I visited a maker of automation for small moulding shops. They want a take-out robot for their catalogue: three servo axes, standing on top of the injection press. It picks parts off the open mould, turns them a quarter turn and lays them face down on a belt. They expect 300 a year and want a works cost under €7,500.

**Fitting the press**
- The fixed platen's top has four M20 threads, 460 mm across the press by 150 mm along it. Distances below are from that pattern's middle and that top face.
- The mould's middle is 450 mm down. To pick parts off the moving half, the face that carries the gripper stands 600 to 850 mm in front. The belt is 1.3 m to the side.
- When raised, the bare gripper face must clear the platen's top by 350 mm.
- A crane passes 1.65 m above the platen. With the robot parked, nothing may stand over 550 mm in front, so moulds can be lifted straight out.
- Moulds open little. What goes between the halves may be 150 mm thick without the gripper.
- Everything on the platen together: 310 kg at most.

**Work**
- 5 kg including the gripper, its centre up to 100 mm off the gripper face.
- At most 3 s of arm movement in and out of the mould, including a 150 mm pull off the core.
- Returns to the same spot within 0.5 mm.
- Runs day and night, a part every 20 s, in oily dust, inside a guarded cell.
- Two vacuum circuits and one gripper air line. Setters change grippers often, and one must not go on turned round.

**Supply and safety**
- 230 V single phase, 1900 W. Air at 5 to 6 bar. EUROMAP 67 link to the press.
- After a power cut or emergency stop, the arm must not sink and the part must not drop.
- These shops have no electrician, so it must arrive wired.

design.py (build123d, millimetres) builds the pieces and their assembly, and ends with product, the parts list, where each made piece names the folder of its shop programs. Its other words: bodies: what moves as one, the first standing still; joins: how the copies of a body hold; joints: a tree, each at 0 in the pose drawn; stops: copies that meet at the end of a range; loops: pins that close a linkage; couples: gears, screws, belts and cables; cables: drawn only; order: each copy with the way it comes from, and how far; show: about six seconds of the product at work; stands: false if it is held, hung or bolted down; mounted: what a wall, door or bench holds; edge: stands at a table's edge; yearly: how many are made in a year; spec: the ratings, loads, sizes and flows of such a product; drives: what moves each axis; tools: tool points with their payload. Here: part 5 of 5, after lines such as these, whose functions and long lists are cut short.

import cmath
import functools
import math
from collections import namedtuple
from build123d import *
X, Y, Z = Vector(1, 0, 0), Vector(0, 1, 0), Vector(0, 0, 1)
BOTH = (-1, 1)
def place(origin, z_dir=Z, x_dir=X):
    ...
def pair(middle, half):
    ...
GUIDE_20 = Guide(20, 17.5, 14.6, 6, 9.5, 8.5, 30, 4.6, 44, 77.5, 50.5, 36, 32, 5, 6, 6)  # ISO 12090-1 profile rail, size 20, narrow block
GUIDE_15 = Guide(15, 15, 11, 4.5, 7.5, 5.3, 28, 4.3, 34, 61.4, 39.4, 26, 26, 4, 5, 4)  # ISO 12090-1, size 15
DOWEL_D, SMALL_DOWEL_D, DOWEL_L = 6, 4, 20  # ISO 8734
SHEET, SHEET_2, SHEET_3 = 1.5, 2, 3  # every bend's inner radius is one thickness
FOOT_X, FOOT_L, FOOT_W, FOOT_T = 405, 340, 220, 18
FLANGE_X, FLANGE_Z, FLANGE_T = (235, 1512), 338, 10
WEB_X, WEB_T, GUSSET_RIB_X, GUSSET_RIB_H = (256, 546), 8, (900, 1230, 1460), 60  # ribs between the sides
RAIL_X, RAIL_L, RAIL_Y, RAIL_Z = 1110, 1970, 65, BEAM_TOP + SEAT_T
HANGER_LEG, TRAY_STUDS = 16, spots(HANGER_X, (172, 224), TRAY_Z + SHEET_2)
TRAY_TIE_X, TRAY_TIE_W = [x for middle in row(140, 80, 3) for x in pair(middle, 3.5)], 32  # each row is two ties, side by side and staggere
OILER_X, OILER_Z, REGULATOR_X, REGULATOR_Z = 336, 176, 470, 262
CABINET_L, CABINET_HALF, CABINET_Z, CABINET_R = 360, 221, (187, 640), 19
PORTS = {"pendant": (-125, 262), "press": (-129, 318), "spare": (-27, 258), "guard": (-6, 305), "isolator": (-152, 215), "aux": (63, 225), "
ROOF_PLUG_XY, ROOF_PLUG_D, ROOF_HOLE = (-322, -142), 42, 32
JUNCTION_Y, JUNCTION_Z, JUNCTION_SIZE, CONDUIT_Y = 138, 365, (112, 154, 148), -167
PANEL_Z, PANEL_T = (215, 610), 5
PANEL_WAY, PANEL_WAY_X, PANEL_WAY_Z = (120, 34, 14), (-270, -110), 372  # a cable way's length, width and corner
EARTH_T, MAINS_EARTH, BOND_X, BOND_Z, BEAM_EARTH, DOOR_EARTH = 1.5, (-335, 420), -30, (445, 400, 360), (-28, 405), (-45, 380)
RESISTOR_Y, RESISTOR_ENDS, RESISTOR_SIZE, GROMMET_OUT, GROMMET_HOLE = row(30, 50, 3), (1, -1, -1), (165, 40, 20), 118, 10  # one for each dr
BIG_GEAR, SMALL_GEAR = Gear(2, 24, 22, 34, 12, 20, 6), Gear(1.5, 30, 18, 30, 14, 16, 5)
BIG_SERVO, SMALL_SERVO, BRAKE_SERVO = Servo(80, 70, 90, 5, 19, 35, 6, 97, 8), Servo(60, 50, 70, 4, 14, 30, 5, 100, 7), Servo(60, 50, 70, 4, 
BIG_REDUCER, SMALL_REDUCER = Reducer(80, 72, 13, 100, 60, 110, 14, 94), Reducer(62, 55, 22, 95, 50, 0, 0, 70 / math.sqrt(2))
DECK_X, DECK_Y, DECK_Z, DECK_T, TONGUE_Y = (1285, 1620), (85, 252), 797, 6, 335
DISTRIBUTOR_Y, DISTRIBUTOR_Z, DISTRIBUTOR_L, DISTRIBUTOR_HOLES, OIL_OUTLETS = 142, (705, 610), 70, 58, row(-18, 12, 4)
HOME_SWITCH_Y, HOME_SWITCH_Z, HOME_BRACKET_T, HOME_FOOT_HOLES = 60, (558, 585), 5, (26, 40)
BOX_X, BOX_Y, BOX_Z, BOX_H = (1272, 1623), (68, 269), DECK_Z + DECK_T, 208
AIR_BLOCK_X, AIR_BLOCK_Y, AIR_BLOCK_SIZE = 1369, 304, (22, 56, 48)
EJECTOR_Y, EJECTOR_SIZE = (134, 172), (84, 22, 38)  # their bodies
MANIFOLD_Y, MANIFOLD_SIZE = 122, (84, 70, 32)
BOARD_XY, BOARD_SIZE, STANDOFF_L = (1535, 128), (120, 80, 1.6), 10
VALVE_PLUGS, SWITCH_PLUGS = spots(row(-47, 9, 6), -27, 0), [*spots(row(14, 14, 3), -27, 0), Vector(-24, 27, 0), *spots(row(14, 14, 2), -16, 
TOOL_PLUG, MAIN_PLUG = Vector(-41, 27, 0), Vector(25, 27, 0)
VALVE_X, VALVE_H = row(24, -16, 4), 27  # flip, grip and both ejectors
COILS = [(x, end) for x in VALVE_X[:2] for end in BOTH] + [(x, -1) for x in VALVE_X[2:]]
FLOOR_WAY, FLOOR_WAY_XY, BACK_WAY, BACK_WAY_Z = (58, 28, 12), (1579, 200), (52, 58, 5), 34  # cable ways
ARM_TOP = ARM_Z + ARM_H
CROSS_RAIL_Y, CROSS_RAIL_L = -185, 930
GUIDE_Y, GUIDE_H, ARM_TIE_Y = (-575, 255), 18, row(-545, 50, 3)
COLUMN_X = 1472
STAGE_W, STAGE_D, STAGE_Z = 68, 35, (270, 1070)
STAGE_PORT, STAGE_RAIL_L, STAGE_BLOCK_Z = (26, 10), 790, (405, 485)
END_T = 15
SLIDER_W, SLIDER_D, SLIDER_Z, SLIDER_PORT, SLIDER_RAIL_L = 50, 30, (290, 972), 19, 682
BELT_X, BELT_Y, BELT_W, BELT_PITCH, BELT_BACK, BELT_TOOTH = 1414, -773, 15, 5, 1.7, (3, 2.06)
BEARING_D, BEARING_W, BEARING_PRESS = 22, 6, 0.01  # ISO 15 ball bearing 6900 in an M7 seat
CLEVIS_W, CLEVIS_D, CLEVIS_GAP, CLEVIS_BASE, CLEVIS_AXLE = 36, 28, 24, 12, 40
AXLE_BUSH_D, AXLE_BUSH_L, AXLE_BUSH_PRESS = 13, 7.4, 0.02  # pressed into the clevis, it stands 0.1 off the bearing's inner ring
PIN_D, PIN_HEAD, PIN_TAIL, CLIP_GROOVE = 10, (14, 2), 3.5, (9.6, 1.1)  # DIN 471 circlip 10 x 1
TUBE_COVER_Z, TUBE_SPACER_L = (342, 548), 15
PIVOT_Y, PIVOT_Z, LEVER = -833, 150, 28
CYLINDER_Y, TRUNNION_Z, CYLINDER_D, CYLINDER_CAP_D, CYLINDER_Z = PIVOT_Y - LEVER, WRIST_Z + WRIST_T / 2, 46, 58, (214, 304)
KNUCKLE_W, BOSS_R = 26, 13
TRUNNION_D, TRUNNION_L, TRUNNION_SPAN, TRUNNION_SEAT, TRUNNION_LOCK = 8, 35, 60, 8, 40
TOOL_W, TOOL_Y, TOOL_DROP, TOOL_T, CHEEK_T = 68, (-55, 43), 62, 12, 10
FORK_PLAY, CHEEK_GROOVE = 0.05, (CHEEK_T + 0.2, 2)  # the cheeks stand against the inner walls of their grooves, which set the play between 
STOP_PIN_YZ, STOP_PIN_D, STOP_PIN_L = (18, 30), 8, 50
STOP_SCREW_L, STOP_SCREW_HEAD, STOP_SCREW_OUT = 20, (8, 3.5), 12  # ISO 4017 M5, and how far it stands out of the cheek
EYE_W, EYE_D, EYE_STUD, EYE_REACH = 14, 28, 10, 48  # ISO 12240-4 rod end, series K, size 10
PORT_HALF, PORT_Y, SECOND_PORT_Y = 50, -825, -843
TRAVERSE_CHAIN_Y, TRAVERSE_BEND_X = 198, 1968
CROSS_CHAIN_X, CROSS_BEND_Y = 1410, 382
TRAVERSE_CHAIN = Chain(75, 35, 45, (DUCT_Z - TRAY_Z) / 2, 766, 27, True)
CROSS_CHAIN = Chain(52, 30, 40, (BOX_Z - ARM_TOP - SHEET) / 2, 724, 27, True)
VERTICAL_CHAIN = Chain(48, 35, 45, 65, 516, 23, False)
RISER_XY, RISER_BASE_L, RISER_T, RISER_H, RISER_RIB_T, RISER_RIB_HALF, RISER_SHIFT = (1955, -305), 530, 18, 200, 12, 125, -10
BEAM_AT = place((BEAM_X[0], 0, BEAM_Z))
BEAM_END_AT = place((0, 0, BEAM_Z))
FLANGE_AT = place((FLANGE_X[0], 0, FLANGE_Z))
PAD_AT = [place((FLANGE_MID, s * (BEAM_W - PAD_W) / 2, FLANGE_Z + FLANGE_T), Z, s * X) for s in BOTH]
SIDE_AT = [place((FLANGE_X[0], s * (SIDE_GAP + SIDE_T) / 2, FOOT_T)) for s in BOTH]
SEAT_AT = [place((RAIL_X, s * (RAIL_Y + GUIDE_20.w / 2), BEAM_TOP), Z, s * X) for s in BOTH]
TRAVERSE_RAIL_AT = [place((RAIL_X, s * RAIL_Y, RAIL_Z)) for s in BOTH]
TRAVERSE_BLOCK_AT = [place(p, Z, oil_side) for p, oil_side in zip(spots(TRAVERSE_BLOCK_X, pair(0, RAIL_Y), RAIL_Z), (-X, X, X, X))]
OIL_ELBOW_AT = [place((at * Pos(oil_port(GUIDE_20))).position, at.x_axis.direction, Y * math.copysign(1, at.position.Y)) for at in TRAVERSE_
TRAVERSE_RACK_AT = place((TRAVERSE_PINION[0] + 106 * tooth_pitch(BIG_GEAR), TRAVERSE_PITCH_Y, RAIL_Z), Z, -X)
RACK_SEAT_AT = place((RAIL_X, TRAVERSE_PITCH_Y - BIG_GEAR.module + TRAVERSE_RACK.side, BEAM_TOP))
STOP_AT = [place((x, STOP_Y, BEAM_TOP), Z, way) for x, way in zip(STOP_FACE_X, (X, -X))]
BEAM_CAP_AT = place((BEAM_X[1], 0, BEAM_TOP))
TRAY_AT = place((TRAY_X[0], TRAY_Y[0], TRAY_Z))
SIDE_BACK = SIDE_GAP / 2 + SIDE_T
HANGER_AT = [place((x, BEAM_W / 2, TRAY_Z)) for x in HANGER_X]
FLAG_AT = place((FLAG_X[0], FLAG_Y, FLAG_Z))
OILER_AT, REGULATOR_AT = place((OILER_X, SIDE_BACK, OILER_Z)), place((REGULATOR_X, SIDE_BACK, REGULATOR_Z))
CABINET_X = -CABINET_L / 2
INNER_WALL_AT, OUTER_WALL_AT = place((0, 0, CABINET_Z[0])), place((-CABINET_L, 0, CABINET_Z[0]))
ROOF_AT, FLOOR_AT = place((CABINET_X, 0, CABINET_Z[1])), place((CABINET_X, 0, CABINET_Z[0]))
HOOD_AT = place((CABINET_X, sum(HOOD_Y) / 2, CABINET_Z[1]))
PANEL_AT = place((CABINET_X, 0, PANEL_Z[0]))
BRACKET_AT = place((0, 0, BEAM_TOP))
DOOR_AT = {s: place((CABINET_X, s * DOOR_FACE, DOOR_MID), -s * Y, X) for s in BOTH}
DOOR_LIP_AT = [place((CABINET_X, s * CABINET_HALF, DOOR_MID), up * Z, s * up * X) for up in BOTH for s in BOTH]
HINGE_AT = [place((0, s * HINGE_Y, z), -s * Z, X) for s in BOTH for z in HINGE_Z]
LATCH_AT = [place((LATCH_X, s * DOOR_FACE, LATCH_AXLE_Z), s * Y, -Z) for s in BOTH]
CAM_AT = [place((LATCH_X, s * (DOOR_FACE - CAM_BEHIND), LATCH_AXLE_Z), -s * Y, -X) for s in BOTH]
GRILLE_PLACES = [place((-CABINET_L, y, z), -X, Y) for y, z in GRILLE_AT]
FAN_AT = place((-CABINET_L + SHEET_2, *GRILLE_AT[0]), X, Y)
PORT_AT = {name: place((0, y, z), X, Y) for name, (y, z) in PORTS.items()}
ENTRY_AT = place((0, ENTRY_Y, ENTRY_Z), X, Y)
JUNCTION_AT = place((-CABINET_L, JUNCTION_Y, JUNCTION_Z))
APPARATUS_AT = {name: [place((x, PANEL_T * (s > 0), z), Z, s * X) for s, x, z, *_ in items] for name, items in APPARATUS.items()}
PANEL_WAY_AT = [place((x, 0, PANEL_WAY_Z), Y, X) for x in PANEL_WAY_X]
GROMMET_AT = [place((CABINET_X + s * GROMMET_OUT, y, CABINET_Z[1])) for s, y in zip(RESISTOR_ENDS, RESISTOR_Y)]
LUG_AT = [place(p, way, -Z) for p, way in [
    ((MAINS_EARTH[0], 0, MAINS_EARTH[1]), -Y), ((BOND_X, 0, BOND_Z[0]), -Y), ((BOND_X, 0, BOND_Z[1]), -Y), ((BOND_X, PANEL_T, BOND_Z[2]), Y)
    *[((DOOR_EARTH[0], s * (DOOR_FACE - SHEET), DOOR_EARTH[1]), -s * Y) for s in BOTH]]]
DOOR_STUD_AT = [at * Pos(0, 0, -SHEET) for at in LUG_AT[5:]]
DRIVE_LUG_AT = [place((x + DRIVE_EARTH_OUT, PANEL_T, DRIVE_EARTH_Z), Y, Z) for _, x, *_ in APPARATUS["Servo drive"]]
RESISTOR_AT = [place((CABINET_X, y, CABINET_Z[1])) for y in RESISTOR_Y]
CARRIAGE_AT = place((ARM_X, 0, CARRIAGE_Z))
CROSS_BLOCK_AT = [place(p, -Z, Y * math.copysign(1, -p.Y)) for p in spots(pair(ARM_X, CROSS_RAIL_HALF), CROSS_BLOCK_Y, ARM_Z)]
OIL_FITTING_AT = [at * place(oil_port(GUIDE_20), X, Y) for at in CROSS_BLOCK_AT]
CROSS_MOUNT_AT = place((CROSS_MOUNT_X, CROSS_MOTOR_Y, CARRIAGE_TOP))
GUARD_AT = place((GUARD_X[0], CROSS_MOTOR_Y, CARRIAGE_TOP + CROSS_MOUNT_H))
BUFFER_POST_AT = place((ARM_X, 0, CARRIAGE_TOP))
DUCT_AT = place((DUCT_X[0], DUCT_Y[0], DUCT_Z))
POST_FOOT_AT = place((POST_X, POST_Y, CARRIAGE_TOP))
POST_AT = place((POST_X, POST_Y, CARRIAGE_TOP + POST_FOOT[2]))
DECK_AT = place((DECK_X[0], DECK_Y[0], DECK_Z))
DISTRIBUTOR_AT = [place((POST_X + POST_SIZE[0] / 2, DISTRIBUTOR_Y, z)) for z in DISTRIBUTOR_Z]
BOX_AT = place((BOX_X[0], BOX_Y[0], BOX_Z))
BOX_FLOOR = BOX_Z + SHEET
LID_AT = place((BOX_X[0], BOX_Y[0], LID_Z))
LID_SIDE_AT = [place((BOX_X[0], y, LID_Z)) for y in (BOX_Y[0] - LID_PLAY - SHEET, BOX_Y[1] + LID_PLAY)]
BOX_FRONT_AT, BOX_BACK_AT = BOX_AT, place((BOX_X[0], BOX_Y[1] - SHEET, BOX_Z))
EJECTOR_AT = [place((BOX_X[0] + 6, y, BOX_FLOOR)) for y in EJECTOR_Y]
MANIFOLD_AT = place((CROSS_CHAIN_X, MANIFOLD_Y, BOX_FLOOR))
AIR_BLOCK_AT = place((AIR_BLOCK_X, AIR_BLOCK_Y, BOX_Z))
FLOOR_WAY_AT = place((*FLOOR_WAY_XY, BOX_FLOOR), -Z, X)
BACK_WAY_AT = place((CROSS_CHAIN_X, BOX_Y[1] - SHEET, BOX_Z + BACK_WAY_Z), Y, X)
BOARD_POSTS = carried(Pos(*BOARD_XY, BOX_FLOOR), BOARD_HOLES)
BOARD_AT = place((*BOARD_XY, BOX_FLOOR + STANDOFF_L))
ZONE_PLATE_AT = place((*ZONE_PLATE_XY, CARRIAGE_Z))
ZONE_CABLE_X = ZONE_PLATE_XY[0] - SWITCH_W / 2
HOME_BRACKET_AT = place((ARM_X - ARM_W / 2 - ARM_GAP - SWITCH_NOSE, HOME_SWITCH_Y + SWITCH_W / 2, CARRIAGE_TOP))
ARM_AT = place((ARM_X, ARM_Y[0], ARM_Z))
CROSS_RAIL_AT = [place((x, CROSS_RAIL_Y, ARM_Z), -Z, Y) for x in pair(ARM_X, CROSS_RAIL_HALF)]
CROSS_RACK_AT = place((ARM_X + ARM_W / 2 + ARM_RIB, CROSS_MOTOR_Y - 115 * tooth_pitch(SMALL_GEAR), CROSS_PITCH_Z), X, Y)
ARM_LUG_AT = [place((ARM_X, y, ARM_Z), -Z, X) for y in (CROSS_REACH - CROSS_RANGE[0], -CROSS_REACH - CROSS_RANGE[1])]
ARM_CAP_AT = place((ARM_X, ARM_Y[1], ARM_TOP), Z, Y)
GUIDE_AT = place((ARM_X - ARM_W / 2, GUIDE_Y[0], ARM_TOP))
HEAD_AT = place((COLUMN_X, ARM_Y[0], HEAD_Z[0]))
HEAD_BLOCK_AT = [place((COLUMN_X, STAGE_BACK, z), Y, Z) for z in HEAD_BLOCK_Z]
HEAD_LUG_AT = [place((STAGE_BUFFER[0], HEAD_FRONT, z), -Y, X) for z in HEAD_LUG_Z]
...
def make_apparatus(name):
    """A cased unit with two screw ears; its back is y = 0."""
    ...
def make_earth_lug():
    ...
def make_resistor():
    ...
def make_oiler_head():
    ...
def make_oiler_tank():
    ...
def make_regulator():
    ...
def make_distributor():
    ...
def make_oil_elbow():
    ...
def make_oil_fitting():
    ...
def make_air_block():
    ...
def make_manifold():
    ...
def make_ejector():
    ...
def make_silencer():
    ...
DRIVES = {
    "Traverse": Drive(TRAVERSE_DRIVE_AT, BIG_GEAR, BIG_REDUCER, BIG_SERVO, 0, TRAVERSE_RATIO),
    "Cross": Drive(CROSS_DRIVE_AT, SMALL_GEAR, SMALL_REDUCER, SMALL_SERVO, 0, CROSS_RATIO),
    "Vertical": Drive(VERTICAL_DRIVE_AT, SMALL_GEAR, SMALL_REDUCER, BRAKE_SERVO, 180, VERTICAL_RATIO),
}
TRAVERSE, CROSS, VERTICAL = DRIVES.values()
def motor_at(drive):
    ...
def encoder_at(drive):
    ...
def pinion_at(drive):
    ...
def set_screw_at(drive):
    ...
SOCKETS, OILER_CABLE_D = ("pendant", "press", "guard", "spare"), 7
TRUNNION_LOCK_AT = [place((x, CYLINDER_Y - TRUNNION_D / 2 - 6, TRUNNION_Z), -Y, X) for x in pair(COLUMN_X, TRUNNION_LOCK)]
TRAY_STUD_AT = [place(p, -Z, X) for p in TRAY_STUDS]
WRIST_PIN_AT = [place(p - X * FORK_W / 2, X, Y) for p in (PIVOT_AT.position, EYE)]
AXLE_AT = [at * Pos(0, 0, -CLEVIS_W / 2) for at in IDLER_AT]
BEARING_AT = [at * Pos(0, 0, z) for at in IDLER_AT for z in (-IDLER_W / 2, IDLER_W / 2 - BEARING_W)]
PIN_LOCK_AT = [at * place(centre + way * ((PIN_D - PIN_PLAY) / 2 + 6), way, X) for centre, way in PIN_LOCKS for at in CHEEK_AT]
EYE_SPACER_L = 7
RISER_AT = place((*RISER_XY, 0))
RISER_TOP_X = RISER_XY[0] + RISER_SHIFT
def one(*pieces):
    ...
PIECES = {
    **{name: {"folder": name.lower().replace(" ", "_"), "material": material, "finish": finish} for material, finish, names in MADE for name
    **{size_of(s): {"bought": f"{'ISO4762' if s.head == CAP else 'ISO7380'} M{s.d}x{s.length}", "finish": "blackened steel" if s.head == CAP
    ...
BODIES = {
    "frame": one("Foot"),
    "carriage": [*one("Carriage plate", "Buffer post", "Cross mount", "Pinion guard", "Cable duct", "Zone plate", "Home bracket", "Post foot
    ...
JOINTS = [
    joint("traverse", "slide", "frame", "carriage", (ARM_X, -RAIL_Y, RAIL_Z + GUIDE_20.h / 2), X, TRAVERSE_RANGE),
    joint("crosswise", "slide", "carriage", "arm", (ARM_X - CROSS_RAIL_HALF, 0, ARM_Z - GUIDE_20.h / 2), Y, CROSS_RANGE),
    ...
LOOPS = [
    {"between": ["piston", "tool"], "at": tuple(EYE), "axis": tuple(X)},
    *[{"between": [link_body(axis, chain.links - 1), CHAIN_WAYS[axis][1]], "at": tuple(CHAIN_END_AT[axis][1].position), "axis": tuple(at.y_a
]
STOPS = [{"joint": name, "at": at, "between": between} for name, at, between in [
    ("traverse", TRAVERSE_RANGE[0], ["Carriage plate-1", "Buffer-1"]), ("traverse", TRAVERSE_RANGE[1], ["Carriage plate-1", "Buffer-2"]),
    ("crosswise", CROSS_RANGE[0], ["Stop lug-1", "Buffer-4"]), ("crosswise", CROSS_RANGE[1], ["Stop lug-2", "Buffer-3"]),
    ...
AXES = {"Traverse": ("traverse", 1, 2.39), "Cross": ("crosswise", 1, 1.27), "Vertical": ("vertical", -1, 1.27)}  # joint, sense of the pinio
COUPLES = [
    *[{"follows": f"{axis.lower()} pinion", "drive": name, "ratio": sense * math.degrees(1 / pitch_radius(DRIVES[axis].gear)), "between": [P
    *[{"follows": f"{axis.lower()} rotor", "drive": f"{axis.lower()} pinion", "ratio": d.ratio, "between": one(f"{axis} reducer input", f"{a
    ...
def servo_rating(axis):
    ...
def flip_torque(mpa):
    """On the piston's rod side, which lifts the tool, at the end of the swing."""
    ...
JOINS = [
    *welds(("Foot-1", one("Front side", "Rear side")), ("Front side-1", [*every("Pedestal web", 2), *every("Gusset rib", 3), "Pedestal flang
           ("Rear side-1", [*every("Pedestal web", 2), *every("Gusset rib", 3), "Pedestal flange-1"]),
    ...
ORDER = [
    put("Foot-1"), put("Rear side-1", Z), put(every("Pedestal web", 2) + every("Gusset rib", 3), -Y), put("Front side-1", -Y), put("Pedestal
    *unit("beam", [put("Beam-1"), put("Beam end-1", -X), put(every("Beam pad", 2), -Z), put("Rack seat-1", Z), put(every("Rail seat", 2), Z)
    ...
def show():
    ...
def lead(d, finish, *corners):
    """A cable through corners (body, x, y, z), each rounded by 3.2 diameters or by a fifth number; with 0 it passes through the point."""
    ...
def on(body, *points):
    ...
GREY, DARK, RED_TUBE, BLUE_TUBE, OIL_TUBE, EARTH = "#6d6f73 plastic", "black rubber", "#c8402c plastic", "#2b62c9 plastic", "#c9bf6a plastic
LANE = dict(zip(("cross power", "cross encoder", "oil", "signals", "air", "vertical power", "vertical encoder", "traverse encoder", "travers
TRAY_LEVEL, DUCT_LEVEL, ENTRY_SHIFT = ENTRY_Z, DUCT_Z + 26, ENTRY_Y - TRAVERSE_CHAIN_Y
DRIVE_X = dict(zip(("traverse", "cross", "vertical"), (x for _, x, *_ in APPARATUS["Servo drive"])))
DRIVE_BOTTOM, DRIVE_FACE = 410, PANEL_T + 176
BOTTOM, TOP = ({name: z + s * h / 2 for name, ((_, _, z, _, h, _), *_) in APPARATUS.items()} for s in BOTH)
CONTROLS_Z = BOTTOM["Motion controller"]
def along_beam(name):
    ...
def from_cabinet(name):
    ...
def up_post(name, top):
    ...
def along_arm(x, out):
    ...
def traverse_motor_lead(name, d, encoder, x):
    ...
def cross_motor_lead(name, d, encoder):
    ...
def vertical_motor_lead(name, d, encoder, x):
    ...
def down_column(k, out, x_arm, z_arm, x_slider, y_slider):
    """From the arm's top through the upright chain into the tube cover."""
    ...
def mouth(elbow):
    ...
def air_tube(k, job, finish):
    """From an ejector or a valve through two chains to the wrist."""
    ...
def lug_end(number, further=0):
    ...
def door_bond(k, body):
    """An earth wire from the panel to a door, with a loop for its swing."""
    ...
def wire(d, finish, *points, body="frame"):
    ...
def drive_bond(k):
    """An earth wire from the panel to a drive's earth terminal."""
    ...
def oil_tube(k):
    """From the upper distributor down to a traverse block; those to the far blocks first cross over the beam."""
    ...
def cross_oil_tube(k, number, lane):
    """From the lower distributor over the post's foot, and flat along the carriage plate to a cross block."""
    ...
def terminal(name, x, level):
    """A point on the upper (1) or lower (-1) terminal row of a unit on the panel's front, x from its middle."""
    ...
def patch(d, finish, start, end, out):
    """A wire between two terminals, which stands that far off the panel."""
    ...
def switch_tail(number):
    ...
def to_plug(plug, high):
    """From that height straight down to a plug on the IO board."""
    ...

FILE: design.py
# Supply rails
#   230 V, 16 A: mains lead with plug, terminals in the junction box, conduit, isolator, circuit breaker, line filter, contactor, the three servo drives; the power supply branches off behind the filter.
#   24 V, 6.3 A: power supply to the fuse block, and from there by 0.75 mm2: controller with press relays, pendant and oiler (2 A), safety relay and contactor (2 A),
#     the drives' electronics and the brake (2 A), fan (0.5 A), and the IO board and valves (1 A), whose 0.14 mm2 cores go on from the controller's terminals in the signal cable.
#   Earth: from the mains terminals to its own screw on the panel, from the panel to the beam, both doors and each drive, and from the drives by the fourth core of each power cable to the motors.
#   Air, 0.5 MPa: lockable shut-off and exhaust valve, regulator, valve manifold. Two valves feed the ejectors, each with its vacuum line to the wrist; one works the grip line and one the flip.
#     With the coils off nothing moves or drops: the flip's valve vents both tubes and the pilot checks lock the cylinder, the grip's valve stays as it is, and the ejectors keep sucking.
#     Without air, the ejectors' check valves hold the vacuum, and a pilot check, opened from the valve's other port, holds the grip line.
#     To let go, a valve cuts the ejector's feed, and the ejector's own blow-off valve blows air from the manifold into the vacuum line.
# Loads and inputs
#   Traverse motor, 4.1 A rated and 12 A peak: first drive, 4 x 1.5 mm2. Cross motor, 2.6 and 7.8 A: second drive. Each encoder has its own screened cable.
#   Vertical motor, 2.6 and 7.8 A: third drive; its brake (24 V, 0.4 A) hangs on that drive's brake output by two more cores of the power cable.
#   Each drive has its own braking resistor under the hood.
#   Six valve coils, and the blow-off coil in each ejector: IO board outputs. Four proximity switches, two vacuum switches, the flip's reed switches and the tool's part sensor: IO board inputs.
#   Pendant, pressure switch, oiler and the cabinet's reset button, which only clears the controller's alarms: controller.
#   The press may close only while the top switch is on its flag (arm up), or in the release zone: the zone switch, wired on its break output, is off its flag,
#     and the traverse's absolute encoder has the tool 700 or more from the foot's middle, clear of the platens.
#   The arm goes down only in the release zone, or over the zone flag while the press reports the mould open; between the two it must stay up.
# Stop circuit, category 1 of IEC 60204-1
#   Stop buttons of pendant and press, the press's gate and the cell's guard switch: panel sockets to the safety relay, two channels each.
#   Its instant contacts cut the valves' 24 V, pass the stop to the press through the relay block, and make the drives brake at peak torque: the traverse stands after 0.13 s and 120 mm.
#   Its delayed contacts drop the contactor and the drives' torque 0.5 s later, which sets the vertical brake. Without mains each drive shorts its motor through its dynamic brake.
#   Only a button outside the cell, wired through the guard's socket, arms the relay again.
#   The racks and the belt run open, as the robot works inside that guarded cell.
CABLES = [
    traverse_motor_lead("traverse power", 7, False, 1275), traverse_motor_lead("traverse encoder", 6, True, 1262),
    cross_motor_lead("cross power", 7, False), cross_motor_lead("cross encoder", 6, True),
    vertical_motor_lead("vertical power", 7, False, 1397), vertical_motor_lead("vertical encoder", 6, True, 1408),
    lead(7, GREY, *on("frame", (-110, -30, CONTROLS_Z), (-110, -30, PANEL_WAY_Z), (-110, 60, PANEL_WAY_Z), (-50, LANE["signals"] + ENTRY_SHIFT, TRAY_LEVEL)), *from_cabinet("signals"), *up_post("signals", 875),
         *on("carriage", *to_plug(MAIN_PLUG, 875))),
    lead(8, BLUE_TUBE, *on("frame", (REGULATOR_X, 150, REGULATOR_Z + 26), (REGULATOR_X - 20, 150, 296), (320, 150, 296), (260, 175, 296), (175, LANE["air"], 278), (175, LANE["air"], TRAY_LEVEL)),
         *along_beam("air"), *up_post("air", 860), *on("carriage", (1495, 185, 860), (1472, 140, 825), (CROSS_CHAIN_X + MANIFOLD_SIZE[0] / 2 - 10, 140, 825))),
    lead(4, OIL_TUBE, *on("frame", (OILER_X - 8, LANE["oil"], 262), (205, LANE["oil"], 262), (205, LANE["oil"], TRAY_LEVEL)), *along_beam("oil"),
         *on("carriage", (1670, LANE["oil"], DUCT_LEVEL), (1670, LANE["oil"], 535), (1610, DISTRIBUTOR_Y, 545), (1610, DISTRIBUTOR_Y, DISTRIBUTOR_Z[1] - DISTRIBUTOR_L / 2))),
    wire(4, OIL_TUBE, (1610, DISTRIBUTOR_Y, DISTRIBUTOR_Z[1] + DISTRIBUTOR_L / 2), (1610, DISTRIBUTOR_Y, DISTRIBUTOR_Z[0] - DISTRIBUTOR_L / 2), body="carriage"),
    *[air_tube(k, *tube) for k, tube in enumerate([("vacuum 1", RED_TUBE), ("flip down", BLUE_TUBE), ("flip up", BLUE_TUBE), ("vacuum 2", RED_TUBE), ("grip", RED_TUBE)])],
    lead(4, DARK, *on("carriage", *to_plug(TOOL_PLUG, 850)[::-1], (1450, 185, 850), (1419, 215, BOX_Z + 11), (1419, 250, BOX_Z + 11)), *along_arm(1419, -5),
         *down_column(2, -5, 1419, ARM_TOP + 21.5, COLUMN_X, PORT_Y - 6.5),
         *on("second stage", (COLUMN_X, PORT_Y - 6.5, 336), (COLUMN_X - 26, -893, 325), (COLUMN_X - 40, -897, 190), (COLUMN_X - 30, -940, 120), (COLUMN_X - 2, -982, 112))),  # its free end is for the tool
    lead(2.5, DARK, *on("second stage", (COLUMN_X, PORT_Y - 6.5, 352), (COLUMN_X, PORT_Y - 6.5, 336), (COLUMN_X - 19, CYLINDER_Y, 328)), *on("cylinder", (COLUMN_X - 19, CYLINDER_Y, CYLINDER_Z[1]))),  # its branch to the reed switches
    lead(4, DARK, *on("carriage", *to_plug(SWITCH_PLUGS[3], 856)[::-1], (1456, 190, 856), (1427, 220, BOX_Z + 11), (1427, 250, BOX_Z + 11)), *along_arm(1427, -5),
         *on("arm", (1427, -585, ARM_TOP + 21.5), (1500, -600, 650), (1592, -690, 650), (1592, *switch_tail(3)[1:]), switch_tail(3))),
    *map(oil_tube, range(len(OIL_OUTLETS))),
    *[cross_oil_tube(k, *way) for k, way in enumerate([(2, -30), (0, -22), (1, 30), (3, 42)])],
    wire(5, RED_TUBE, (CROSS_CHAIN_X - 22, MANIFOLD_Y + MANIFOLD_SIZE[1] / 2, 825), (CROSS_CHAIN_X - 22, 215, 825), (CROSS_CHAIN_X - 19, 255, 857), (CROSS_CHAIN_X - 19, AIR_BLOCK_Y, 857),
         (AIR_BLOCK_X, AIR_BLOCK_Y + 16, BOX_Z + AIR_BLOCK_SIZE[2] + 2), body="carriage"),
    # Switches on the carriage, valves and ejectors
    *[wire(4, DARK, *start, (x, 190, 525), (x + 30, 232 - 5 * k, 515), (x + 60, 232 - 5 * k, 484), (1572 + 7 * k, 232 - 5 * k, 484), (1572 + 7 * k, 204, 560), (1572 + 7 * k, 204, 885), *to_plug(SWITCH_PLUGS[k], 885), body="carriage")
      for k, (x, start) in enumerate([(ZONE_CABLE_X, [switch_tail(0), (*switch_tail(0)[:2], 525)]), *[(1315, [switch_tail(n), (1315, *switch_tail(n)[1:]), (1315, 110, HOME_SWITCH_Z[n - 1])]) for n in (1, 2)]])],
    *[wire(3, DARK, *[(CROSS_CHAIN_X + x, MANIFOLD_Y + end * 36, z) for z in (BOX_FLOOR + MANIFOLD_SIZE[2] + VALVE_H, 880 + 4 * k)], *to_plug(VALVE_PLUGS[k], 880 + 4 * k), body="carriage")
      for k, (x, end) in enumerate(COILS)],
    *[wire(4, BLUE_TUBE, (1350, y, z), (1364, y, z), (CROSS_CHAIN_X - 32, y - 20 * k, z), body="carriage") for k, y in enumerate(EJECTOR_Y) for z in (828, 820)],  # feed, and air for the blow-off
    *[wire(3, DARK, (1300, y, BOX_FLOOR + EJECTOR_SIZE[2]), (1300, y, 905 + 5 * k), *to_plug(SWITCH_PLUGS[4 + k], 905 + 5 * k), body="carriage") for k, y in enumerate(EJECTOR_Y)],
    # Mains; the lead with its plug comes with the junction box and isn't drawn
    wire(7, DARK, (-396, 110, JUNCTION_Z), (-396, CONDUIT_Y, JUNCTION_Z, 26), (-320, CONDUIT_Y, JUNCTION_Z), (-320, CONDUIT_Y, 215), (-70, -157, 215), (-24, -157, 215)),
    wire(6, DARK, (-24, -147, 215), (-55, -147, 215), (-90, -190, 360), (-300, -190, 360), (-300, -45, 360), (-300, -45, TOP["Circuit breaker"])),
    wire(5, DARK, (-300, -40, BOTTOM["Circuit breaker"]), (-300, -40, 201), (-300, 25, 201), (-300, 25, BOTTOM["Line filter"])),
    wire(5, DARK, (-280, 30, TOP["Line filter"]), (-280, 30, 345), (-225, 45, 345), (-225, 45, TOP["Contactor"])),
    *[wire(5, DARK, (-205, 35 + 15 * k, TOP["Contactor"]), (-205, 35 + 15 * k, 362), (x, 35 + 15 * k, 375), (x, 35 + 15 * k, DRIVE_BOTTOM)) for k, x in enumerate(DRIVE_X.values())],
    wire(4, DARK, (-295, 25, TOP["Line filter"]), (-295, 25, PANEL_WAY_Z), (-295, -20, PANEL_WAY_Z), (-295, -20, CONTROLS_Z)),

    wire(3, EARTH, (-396, 110, JUNCTION_Z - 5.5), (-396, CONDUIT_Y, JUNCTION_Z - 5.5, 26), (-338, CONDUIT_Y, JUNCTION_Z - 5.5), (MAINS_EARTH[0], -120, 370), lug_end(0, 20), lug_end(0)),
    wire(3, EARTH, lug_end(1), lug_end(1, 12), (-25, -30, 405), (-20, -28, 368), lug_end(4, 18), lug_end(4)),
    door_bond(0, "front door"), door_bond(1, "rear door"), *map(drive_bond, range(len(DRIVE_LUG_AT))),
    *[wire(5, DARK, (x, y, 570), (x, y, 585), (CABINET_X + s * GROMMET_OUT, y, 612), (CABINET_X + s * GROMMET_OUT, y, 660), (CABINET_X + s * RESISTOR_SIZE[0] / 2, y, 655))
      for s, x, y in zip(RESISTOR_ENDS, DRIVE_X.values(), RESISTOR_Y)],
    # 24 V: to the fuses, and from them to the controller, the signal cable's terminals, the safety relay, the drives and the fan
    patch(4, RED_TUBE, terminal("Power supply", 35, -1), terminal("Fuse block", -6, 1), 68),
    patch(3, RED_TUBE, terminal("Fuse block", 10, -1), terminal("Motion controller", -60, -1), 80),
    patch(3, RED_TUBE, terminal("Fuse block", 5, -1), terminal("Motion controller", -50, -1), 90),
    patch(3, RED_TUBE, terminal("Fuse block", -5, -1), terminal("Safety relay", 15, 1), 132),
    wire(3, RED_TUBE, terminal("Fuse block", 0, -1), (-190, -70, 361.5), (-150, -70, PANEL_WAY_Z), (-150, 20, PANEL_WAY_Z), (-150, 20, DRIVE_BOTTOM)),
    *[wire(2, finish, terminal("Fuse block", x, -1), (x - 190, out, 361.5), (x - 260, out, 378), (x - 260, 25, 378), (x - 328, 138, 400), (x - 328, 138, 454)) for x, out, finish in ((-8, -66, RED_TUBE), (-11, -61, DARK))],
    # Stop circuit: pendant, press and guard to the safety relay, and from it to the press relays, the valves' supply, the contactor and the drives
    wire(4, GREY, (-24, -130, PORTS["pendant"][1]), (-60, -130, PORTS["pendant"][1]), (-100, -160, 253.5), (-240, -160, 253.5), terminal("Safety relay", -5, -1)),
    wire(4, GREY, (-24, -135, PORTS["press"][1]), (-55, -135, PORTS["press"][1]), (-90, -172, 326.5), (-247, -172, 326.5), terminal("Safety relay", -12, 1)),
    wire(4, GREY, (-24, *PORTS["guard"]), (-45, *PORTS["guard"]), (-60, -90, 335), (-190, -158, 326.5), (-237, -158, 326.5), terminal("Safety relay", -2, 1)),
    patch(4, GREY, terminal("Safety relay", 12, -1), terminal("Press relay block", -35, -1), 136),
    patch(3, RED_TUBE, terminal("Safety relay", 7, 1), terminal("Motion controller", -40, -1), 142),
    wire(3, RED_TUBE, (-240, -25, TOP["Safety relay"]), (-240, -25, 366), (-240, 20, 366), (-215, 20, 340), (-215, 20, TOP["Contactor"])),
    wire(3, RED_TUBE, (-230, -40, TOP["Safety relay"]), (-230, -40, 378), (-230, 25, 378), (-230, 25, DRIVE_BOTTOM)),
    # To the controller: pendant, press signals, reset button, the drives' bus, pressure switch and oiler
    wire(5, GREY, (-24, -120, PORTS["pendant"][1]), (-50, -120, PORTS["pendant"][1]), (-72, -78, 290), (-72, -78, 450.5), terminal("Motion controller", 43, -1)),
    wire(6, GREY, (-24, -125, PORTS["press"][1]), (-120, -125, PORTS["press"][1]), (-120, -61, PORTS["press"][1] - 6)),
    wire(4, GREY, (-24, *PORTS["spare"]), (-85, *PORTS["spare"])),
    wire(6, GREY, (-135, -25, TOP["Press relay block"]), (-135, -25, CONTROLS_Z)),
    wire(3, GREY, (-24, *PORTS["reset"]), (-122, *PORTS["reset"]), (-122, 25, 300), (-122, 25, PANEL_WAY_Z), (-122, -40, PANEL_WAY_Z), (-122, -40, CONTROLS_Z)),
    wire(4, GREY, (-75, -15, CONTROLS_Z), (-75, -15, 378), (-75, 20, 378), (-75, 20, DRIVE_BOTTOM)),
    *[wire(4, GREY, (a, DRIVE_FACE, 552), (a, 202, 552), (b, 202, 552), (b, DRIVE_FACE, 552)) for a, b in ((-105, -160), (-180, -235))],  # bus, 24 V, quick stop and torque off, from drive to drive
    wire(4, DARK, (-90, -30, CONTROLS_Z), (-90, -30, PANEL_WAY_Z), (-90, 50, PANEL_WAY_Z), (-50, LANE["air"] + ENTRY_SHIFT, TRAY_LEVEL), (40, LANE["air"] + ENTRY_SHIFT, TRAY_LEVEL), (200, 215, 285), (440, 215, 285),
         (REGULATOR_X, 215, 196), (REGULATOR_X, SIDE_BACK + 112, 196), (REGULATOR_X, SIDE_BACK + 112, REGULATOR_Z - 48)),
    wire(OILER_CABLE_D, DARK, (-64, -32, CONTROLS_Z), (-64, -32, PANEL_WAY_Z), (-64, PORTS["aux"][0], PANEL_WAY_Z), (-64, *PORTS["aux"]), (40, *PORTS["aux"]), (120, 100, 215), (200, 110, 110), (255, 110, 110), (255, 110, 200), (OILER_X - 61, 110, 235)),
]

if __name__ == "__main__":
    assembly = Compound(children=[
        Pos(FOOT_X, 0, 0) * make_foot(),  # Foot-1
        SIDE_AT[0] * make_front_side(),  # Front side-1
        SIDE_AT[1] * make_rear_side(),  # Rear side-1
        *at_each([Pos(x, 0, FOOT_T) for x in WEB_X], make_pedestal_web()),  # Pedestal web
        *at_each([Pos(x, 0, FLANGE_Z) for x in GUSSET_RIB_X], make_gusset_rib()),  # Gusset rib
        FLANGE_AT * make_pedestal_flange(),  # Pedestal flange-1
        BEAM_AT * make_beam(),  # Beam-1
        BEAM_END_AT * make_beam_end(),  # Beam end-1
        *at_each(PAD_AT, make_beam_pad()),  # Beam pad
        *at_each(SEAT_AT, make_rail_seat()),  # Rail seat
        RACK_SEAT_AT * make_rack_seat(),  # Rack seat-1
        *at_each(TRAVERSE_RAIL_AT, make_rail(GUIDE_20, RAIL_L)),  # Traverse rail
        *at_each(TRAVERSE_BLOCK_AT, make_guide_block(GUIDE_20, piped=True)),  # Traverse block
        TRAVERSE_RACK_AT * make_traverse_rack(),  # Traverse rack-1
        *at_each(STOP_AT, make_end_stop()),  # End stop
        *at_each(BUFFER_AT, make_buffer()),  # Buffer
        BEAM_CAP_AT * make_beam_cap(),  # Beam cap-1
        HANGER_AT[0] * make_flag_hanger(),  # Flag hanger-1
        *at_each(HANGER_AT[1:], make_tray_hanger()),  # Tray hanger
        TRAY_AT * make_chain_tray(),  # Chain tray-1
        *at_each(TRAY_STUD_AT, make_stud(25)),  # Tray stud
        *at_each([at * Pos(0, 0, SHEET_2 + HANGER_LEG) for at in TRAY_STUD_AT] + [at * Pos(0, 0, EARTH_T) for at in LUG_AT[5:]], make_lock_nut()),  # Lock nut
        FLAG_AT * make_zone_flag(),  # Zone flag-1
        OILER_AT * make_oiler_head(),  # Oiler pump-1
        OILER_AT * make_oiler_tank(),  # Oiler tank-1
        REGULATOR_AT * make_regulator(),  # Air regulator-1

        BRACKET_AT * make_cabinet_bracket(),  # Cabinet bracket-1
        INNER_WALL_AT * make_inner_wall(),  # Inner wall-1
        OUTER_WALL_AT * make_outer_wall(),  # Outer wall-1
        FLOOR_AT * make_cabinet_floor(),  # Cabinet floor-1
        ROOF_AT * make_cabinet_roof(),  # Cabinet roof-1
        *at_each(DOOR_LIP_AT, make_door_lip()),  # Door lip
        PANEL_AT * make_mounting_panel(),  # Mounting panel-1
        HOOD_AT * make_hood(),  # Hood-1
        Pos(*ROOF_PLUG_XY, CABINET_Z[1]) * make_roof_plug(),  # Roof plug-1
        DOOR_AT[-1] * make_front_door(),  # Front door-1
        DOOR_AT[1] * make_rear_door(),  # Rear door-1
        *at_each(DOOR_AT.values(), make_door_seal()),  # Door seal
        *at_each(HINGE_AT, make_hinge_leaf(True)),  # Hinge wall leaf
        *at_each(HINGE_AT, make_hinge_leaf(False)),  # Hinge door leaf
        *at_each(LATCH_AT, make_latch_body()),  # Latch body
        *at_each(LATCH_AT, make_latch_handle()),  # Latch handle
        *at_each(CAM_AT, make_latch_cam()),  # Latch cam
        *at_each(GRILLE_PLACES, make_grille()),  # Filter grille
        FAN_AT * make_fan(),  # Fan-1
        *at_each([PORT_AT[name] for name in SOCKETS], make_panel_part(34, 30)),  # Panel socket
        PORT_AT["isolator"] * make_panel_part(30, 36),  # Isolator-1
        PORT_AT["reset"] * make_panel_part(30, 20),  # Reset button-1
        PORT_AT["aux"] * make_panel_part(28, 14, OILER_CABLE_D),  # Cable gland-1
        PORT_AT["lamp"] * make_panel_part(28, 14),  # Blanking gland-1
        *at_each([at * Pos(0, 0, -SHEET_2 - 4) for at in PORT_AT.values()], make_panel_nut()),  # Panel nut
        ENTRY_AT * make_cable_entry(),  # Cable entry-1
        JUNCTION_AT * make_junction_box(),  # Junction box-1
        JUNCTION_AT * make_conduit(),  # Conduit-1
        *at_each(APPARATUS_AT["Servo drive"], make_apparatus("Servo drive")),  # Servo drive
        APPARATUS_AT["Line filter"][0] * make_apparatus("Line filter"),  # Line filter-1
        APPARATUS_AT["Contactor"][0] * make_apparatus("Contactor"),  # Contactor-1
        APPARATUS_AT["Motion controller"][0] * make_apparatus("Motion controller"),  # Motion controller-1
        APPARATUS_AT["Power supply"][0] * make_apparatus("Power supply"),  # Power supply-1
        APPARATUS_AT["Fuse block"][0] * make_apparatus("Fuse block"),  # Fuse block-1
        APPARATUS_AT["Circuit breaker"][0] * make_apparatus("Circuit breaker"),  # Circuit breaker-1
        APPARATUS_AT["Safety relay"][0] * make_apparatus("Safety relay"),  # Safety relay-1
        APPARATUS_AT["Press relay block"][0] * make_apparatus("Press relay block"),  # Press relay block-1
        *at_each(LUG_AT + DRIVE_LUG_AT, make_earth_lug()),  # Earth lug
        *at_each(DOOR_STUD_AT, make_stud(10)),  # Earth stud
        *at_each(PANEL_WAY_AT, make_edge_guard(PANEL_WAY, PANEL_T)),  # Panel edge guard
        *at_each(GROMMET_AT, make_grommet()),  # Grommet
        *at_each(RESISTOR_AT, make_resistor()),  # Braking resistor

        CARRIAGE_AT * make_carriage_plate(),  # Carriage plate-1
        *at_each(CROSS_BLOCK_AT, make_guide_block(GUIDE_20, piped=True)),  # Cross block
        BUFFER_POST_AT * make_buffer_post(),  # Buffer post-1
        CROSS_MOUNT_AT * make_cross_mount(),  # Cross mount-1
        GUARD_AT * make_pinion_guard(),  # Pinion guard-1
        DUCT_AT * make_cable_duct(),  # Cable duct-1
        ZONE_PLATE_AT * make_zone_plate(),  # Zone plate-1
        HOME_BRACKET_AT * make_home_bracket(),  # Home bracket-1
        *at_each(SWITCH_AT, make_switch()),  # Proximity switch
        POST_FOOT_AT * make_post_foot(),  # Post foot-1
        POST_AT * make_post(),  # Post-1
        DECK_AT * make_deck(),  # Deck-1
        *at_each(DISTRIBUTOR_AT, make_distributor()),  # Oil distributor
        *at_each(OIL_FITTING_AT, make_oil_fitting()),  # Oil fitting
        *at_each(OIL_ELBOW_AT, make_oil_elbow()),  # Oil elbow
        BOX_AT * make_valve_box(),  # Valve box-1
        BOX_FRONT_AT * make_box_front(),  # Box front-1
        BOX_BACK_AT * make_box_back(),  # Box back-1
        LID_AT * make_lid(),  # Lid-1
        *at_each(LID_SIDE_AT, make_lid_side()),  # Lid side
        FLOOR_WAY_AT * make_edge_guard(FLOOR_WAY, SHEET + DECK_T),  # Floor edge guard-1
        BACK_WAY_AT * make_edge_guard(BACK_WAY, SHEET),  # Back edge guard-1
        MANIFOLD_AT * make_manifold(),  # Valve manifold-1
        AIR_BLOCK_AT * make_air_block(),  # Air block-1
        *at_each(EJECTOR_AT, make_ejector()),  # Vacuum ejector
        *at_each([at * place((0, 0, 21), -X, Y) for at in EJECTOR_AT], make_silencer()),  # Silencer
        *at_each([Pos(p) for p in BOARD_POSTS], make_standoff(3, 5.5, STANDOFF_L)),  # Standoff
        BOARD_AT * make_io_board(),  # IO board-1

        pinion_at(TRAVERSE) * make_traverse_pinion(),  # Traverse pinion-1
        *at_each([pinion_at(CROSS), pinion_at(VERTICAL)], make_arm_pinion()),  # Arm pinion
        TRAVERSE.at * key_place(BIG_GEAR) * make_key(BIG_GEAR),  # Traverse key-1
        *at_each([d.at * key_place(SMALL_GEAR) for d in (CROSS, VERTICAL)], make_key(SMALL_GEAR)),  # Arm key
        *at_each([*map(set_screw_at, DRIVES.values()), *TRUNNION_LOCK_AT, *PIN_LOCK_AT], make_set_screw()),  # Set screw
        TRAVERSE.at * make_reducer_case(BIG_REDUCER, BIG_SERVO, BIG_GEAR),  # Traverse reducer-1
        TRAVERSE.at * make_reducer_output(BIG_REDUCER, BIG_GEAR),  # Traverse reducer output-1
        TRAVERSE.at * make_reducer_input(BIG_REDUCER, BIG_SERVO),  # Traverse reducer input-1
        motor_at(TRAVERSE) * make_motor_case(BIG_SERVO),  # Traverse motor-1
        motor_at(TRAVERSE) * make_motor_stator(BIG_SERVO),  # Traverse stator-1
        motor_at(TRAVERSE) * make_motor_rotor(BIG_SERVO),  # Traverse rotor-1
        encoder_at(TRAVERSE) * make_encoder(BIG_SERVO),  # Traverse encoder-1
        CROSS.at * make_reducer_case(SMALL_REDUCER, SMALL_SERVO, SMALL_GEAR),  # Cross reducer-1
        CROSS.at * make_reducer_output(SMALL_REDUCER, SMALL_GEAR),  # Cross reducer output-1
        CROSS.at * make_reducer_input(SMALL_REDUCER, SMALL_SERVO),  # Cross reducer input-1
        motor_at(CROSS) * make_motor_case(SMALL_SERVO),  # Cross motor-1
        motor_at(CROSS) * make_motor_stator(SMALL_SERVO),  # Cross stator-1
        motor_at(CROSS) * make_motor_rotor(SMALL_SERVO),  # Cross rotor-1
        encoder_at(CROSS) * make_encoder(SMALL_SERVO),  # Cross encoder-1
        VERTICAL.at * make_reducer_case(SMALL_REDUCER, BRAKE_SERVO, SMALL_GEAR),  # Vertical reducer-1
        VERTICAL.at * make_reducer_output(SMALL_REDUCER, SMALL_GEAR),  # Vertical reducer output-1
        VERTICAL.at * Rot(0, 0, VERTICAL.turn) * make_reducer_input(SMALL_REDUCER, BRAKE_SERVO),  # Vertical reducer input-1
        motor_at(VERTICAL) * make_motor_case(BRAKE_SERVO),  # Vertical motor-1
        motor_at(VERTICAL) * make_motor_stator(BRAKE_SERVO),  # Vertical stator-1
        motor_at(VERTICAL) * make_motor_rotor(BRAKE_SERVO),  # Vertical rotor-1
        motor_at(VERTICAL) * make_motor_brake(),  # Vertical brake-1
        encoder_at(VERTICAL) * make_encoder(BRAKE_SERVO),  # Vertical encoder-1

        ARM_AT * make_cross_arm(),  # Cross arm-1
        *at_each(CROSS_RAIL_AT, make_rail(GUIDE_20, CROSS_RAIL_L)),  # Cross rail
        CROSS_RACK_AT * make_cross_rack(),  # Cross rack-1
        *at_each([*ARM_LUG_AT, *HEAD_LUG_AT, CATCH_LUG_AT], make_stop_lug()),  # Stop lug
        ARM_CAP_AT * make_arm_cap(),  # Arm cap-1
        GUIDE_AT * make_chain_guide(),  # Chain guide-1
        HEAD_AT * make_head_plate(),  # Head plate-1
        *at_each(HEAD_BLOCK_AT, make_guide_block(GUIDE_20)),  # Head block
        VERTICAL_MOUNT_AT * make_vertical_mount(),  # Vertical mount-1
        ANCHOR_AT * make_belt_anchor(),  # Belt anchor-1
        FIXED_BRACKET_AT * make_fixed_bracket(),  # Fixed bracket-1

        STAGE_AT * make_first_stage(),  # First stage-1
        STAGE_RAIL_AT * make_rail(GUIDE_20, STAGE_RAIL_L),  # Stage rail-1
        *at_each(STAGE_BLOCK_AT, make_guide_block(GUIDE_15)),  # Stage block
        VERTICAL_RACK_AT * make_vertical_rack(),  # Vertical rack-1
        UP_FLAG_AT * make_up_flag(),  # Up flag-1
        *at_each(END_AT, make_end_plate()),  # End plate
        *at_each(CLEVIS_AT, make_clevis()),  # Clevis
        *at_each(JACK_AT, make_jack_screw()),  # Jack screw
        *at_each([place((at.position.X, BELT_Y, STAGE_Z[1] + END_T), Z, Y) for at in JACK_AT], make_nut(6, 10, 3)),  # Jack nut
        *at_each(AXLE_AT, make_idler_axle()),  # Idler axle
        *at_each(IDLER_AT, make_idler()),  # Idler
        *at_each(BEARING_AT, ring(PIN_D, 13.8, BEARING_W)),  # Bearing inner ring
        *at_each(BEARING_AT, ring(13.9, BEARING_D, BEARING_W)),  # Bearing outer ring
        *at_each([at * Pos(0, 0, z) for at in IDLER_AT for z in (-CLEVIS_W / 2, CLEVIS_W / 2 - AXLE_BUSH_L)], ring(PIN_D, AXLE_BUSH_D + AXLE_BUSH_PRESS, AXLE_BUSH_L)),  # Axle bush
        IDLER_AT[0] * make_belt(),  # Doubling belt-1
        *at_each(CLAMP_AT, make_belt_clamp()),  # Belt clamp
        COVER_AT * make_belt_cover(),  # Belt cover-1

        SLIDER_AT * make_second_stage(),  # Second stage-1
        SLIDER_RAIL_AT * make_rail(GUIDE_15, SLIDER_RAIL_L),  # Slider rail-1
        CARRIER_AT * make_belt_carrier(),  # Belt carrier-1
        CATCH_AT * make_catch(),  # Catch-1
        TUBE_COVER_AT * make_tube_cover(),  # Tube cover-1
        *at_each([place(p, -Y, Z) for p in TUBE_SPACER_SPOTS], make_standoff(3, 5.5, TUBE_SPACER_L)),  # Cover spacer
        MOVING_BRACKET_AT * make_moving_bracket(),  # Moving bracket-1
        *at_each([place(p, -Y, Z) for p in SPACER_SPOTS], make_standoff(4, 7, SPACER_L)),  # Bracket spacer
        WRIST_AT * make_wrist_plate(),  # Wrist plate-1
        PIVOT_AT * make_wrist_knuckle(),  # Wrist knuckle-1
        *at_each([PIVOT_AT * place((s * KNUCKLE_W / 2, 0, 0), s * X, Y) for s in BOTH], make_pivot_bush()),  # Pivot bush
        PIVOT_AT * place((-STOP_PIN_L / 2, *STOP_PIN_YZ), X, Y) * make_dowel(STOP_PIN_D, STOP_PIN_L),  # Stop pin-1
        PIVOT_AT * make_tool_plate(),  # Tool plate-1
        *at_each(CHEEK_AT, make_tool_cheek()),  # Tool cheek

        *at_each(STOP_SCREW_AT, make_stop_screw()),  # Stop screw
        *at_each([at * Pos(0, 0, STOP_SCREW_HEAD[1] - STOP_SCREW_OUT) for at in STOP_SCREW_AT], make_nut(5, 8, 4.7)),  # Stop nut
        *at_each(WRIST_PIN_AT, make_wrist_pin()),  # Wrist pin
        *at_each([at * Pos(0, 0, grip + 0.15) for places, grip in ((AXLE_AT, CLEVIS_W), (WRIST_PIN_AT, FORK_W)) for at in places], make_circlip()),  # Circlip
        Pos(TRUNNION) * make_cylinder_barrel(),  # Flip cylinder-1
        Pos(TRUNNION) * make_cylinder_rod(),  # Flip piston-1
        Pos(EYE) * make_rod_end(),  # Rod end-1
        *at_each([place(EYE + X * s * (EYE_W / 2 + FORK_PLAY / 4), s * X, Y) for s in BOTH], ring(10.1, 14, EYE_SPACER_L)),  # Eye spacer
        *at_each([place(TRUNNION + X * s * (TRUNNION_SPAN / 2 - TRUNNION_SEAT), s * X, Y) for s in BOTH], make_trunnion_pin()),  # Trunnion pin
        *at_each(ELBOW_AT, make_push_in(True)),  # Push-in elbow
        *at_each(TOOL_PORT_AT, make_push_in(False)),  # Tool port

        *at_each(CHAIN_END_AT["Traverse"], make_chain_end(TRAVERSE_CHAIN)),  # Traverse chain end
        *at_each(LINK_AT["Traverse"][::2], make_inner_link(TRAVERSE_CHAIN)),  # Traverse inner link
        *at_each(LINK_AT["Traverse"][1::2], make_outer_link(TRAVERSE_CHAIN)),  # Traverse outer link
        *at_each(CHAIN_END_AT["Cross"], make_chain_end(CROSS_CHAIN)),  # Cross chain end
        *at_each(LINK_AT["Cross"][::2], make_inner_link(CROSS_CHAIN)),  # Cross inner link
        *at_each(LINK_AT["Cross"][1::2], make_outer_link(CROSS_CHAIN)),  # Cross outer link
        *at_each(CHAIN_END_AT["Vertical"], make_chain_end(VERTICAL_CHAIN)),  # Vertical chain end
        *at_each(LINK_AT["Vertical"][::2], make_inner_link(VERTICAL_CHAIN)),  # Vertical inner link
        *at_each(LINK_AT["Vertical"][1::2], make_outer_link(VERTICAL_CHAIN)),  # Vertical outer link
        *at_each([place((x, TRAVERSE_CHAIN_Y + BOTH[k % 2] * TRAY_TIE_W / 2, TRAY_LEVEL), X, Y) for k, x in enumerate(TRAY_TIE_X)], make_cable_tie(TRAY_TIE_W, 7)),  # Tray tie
        *at_each([place((CROSS_CHAIN_X + 0.5, y, ARM_TOP + 16.5), -Y, X) for y in ARM_TIE_Y], make_cable_tie(46, 17)),  # Arm tie

        RISER_AT * make_riser_base(),  # Riser base-1
        RISER_AT * Pos(0, 0, RISER_T) * make_riser_web(),  # Riser web-1
        *at_each([place((x, RISER_XY[1], RISER_T), Z, s * X) for x in pair(RISER_TOP_X, RISER_RIB_HALF) for s in BOTH], make_riser_rib()),  # Riser rib
        Pos(RISER_TOP_X, RISER_XY[1], RISER_H - RISER_T) * make_riser_top(),  # Riser top-1

        *dowels_of(DOWEL_D),  # Dowel 6x20
        *dowels_of(SMALL_DOWEL_D),  # Dowel 4x20
        *clinch_nuts(3),  # Clinch nut M3
        *clinch_nuts(4),  # Clinch nut M4
        *screws_of("Screw M3x10"),  # Screw M3x10
        *screws_of("Screw M3x20"),  # Screw M3x20
        *screws_of("Screw M3x25"),  # Screw M3x25
        *screws_of("Screw M4x10"),  # Screw M4x10
        *screws_of("Screw M4x12"),  # Screw M4x12
        *screws_of("Screw M4x14"),  # Screw M4x14
        *screws_of("Screw M4x16"),  # Screw M4x16
        *screws_of("Screw M4x20"),  # Screw M4x20
        *screws_of("Screw M4x35"),  # Screw M4x35
        *screws_of("Screw M5x8"),  # Screw M5x8
        *screws_of("Screw M5x10"),  # Screw M5x10
        *screws_of("Screw M5x12"),  # Screw M5x12
        *screws_of("Screw M5x16"),  # Screw M5x16
        *screws_of("Screw M5x20"),  # Screw M5x20
        *screws_of("Screw M5x25"),  # Screw M5x25
        *screws_of("Screw M5x30"),  # Screw M5x30
        *screws_of("Screw M5x50"),  # Screw M5x50
        *screws_of("Screw M6x10"),  # Screw M6x10
        *screws_of("Screw M6x20"),  # Screw M6x20
        *screws_of("Screw M6x25"),  # Screw M6x25
        *screws_of("Screw M6x30"),  # Screw M6x30
        *screws_of("Screw M8x12"),  # Screw M8x12
        *screws_of("Screw M10x20"),  # Screw M10x20
        *screws_of("Button screw M3x6"),  # Button screw M3x6
        *screws_of("Button screw M4x6"),  # Button screw M4x6
        *screws_of("Button screw M4x8"),  # Button screw M4x8
        *screws_of("Button screw M4x10"),  # Button screw M4x10
        *screws_of("Button screw M5x6"),  # Button screw M5x6
        *screws_of("Button screw M5x8"),  # Button screw M5x8
    ])

product = {
    "name": "Three-axis servo take-out robot for injection moulding",
    "yearly": 300,
    "pieces": PIECES,
    "bodies": BODIES,
    "joins": JOINS,
    "joints": JOINTS,
    "stops": STOPS,
    "loops": LOOPS,
    "couples": COUPLES,
    "drives": [*map(servo_rating, AXES), {"joint": "flip", "by": one("Flip cylinder", "Flip piston"), "rated": flip_torque(0.5), "peak": flip_torque(0.6), "speed": 225}],
    "tools": [{"on": "Tool plate-1", "at": (COLUMN_X, PIVOT_Y, PIVOT_Z - TOOL_DROP), "payload_kg": 5}],
    "cables": CABLES,
    "order": ORDER,
    "show": show(),
    "stands": False,
    "mounted": ["Foot-1", "Riser base-1"],
    "edge": [0, -1, 430],  # the arm reaches down past the platen's edge
    "spec": {
        "grams": 275000,
        "volts": 230,
        "watts": 1900,
        "flows": [{"of": "air", "bar": 6, "in": tuple(mouth(elbow)), "out": tuple((port * Pos(0, 0, 17)).position), "bore": 2.5} for elbow, port in zip(ELBOW_AT, TOOL_PORT_AT)],
    },
}
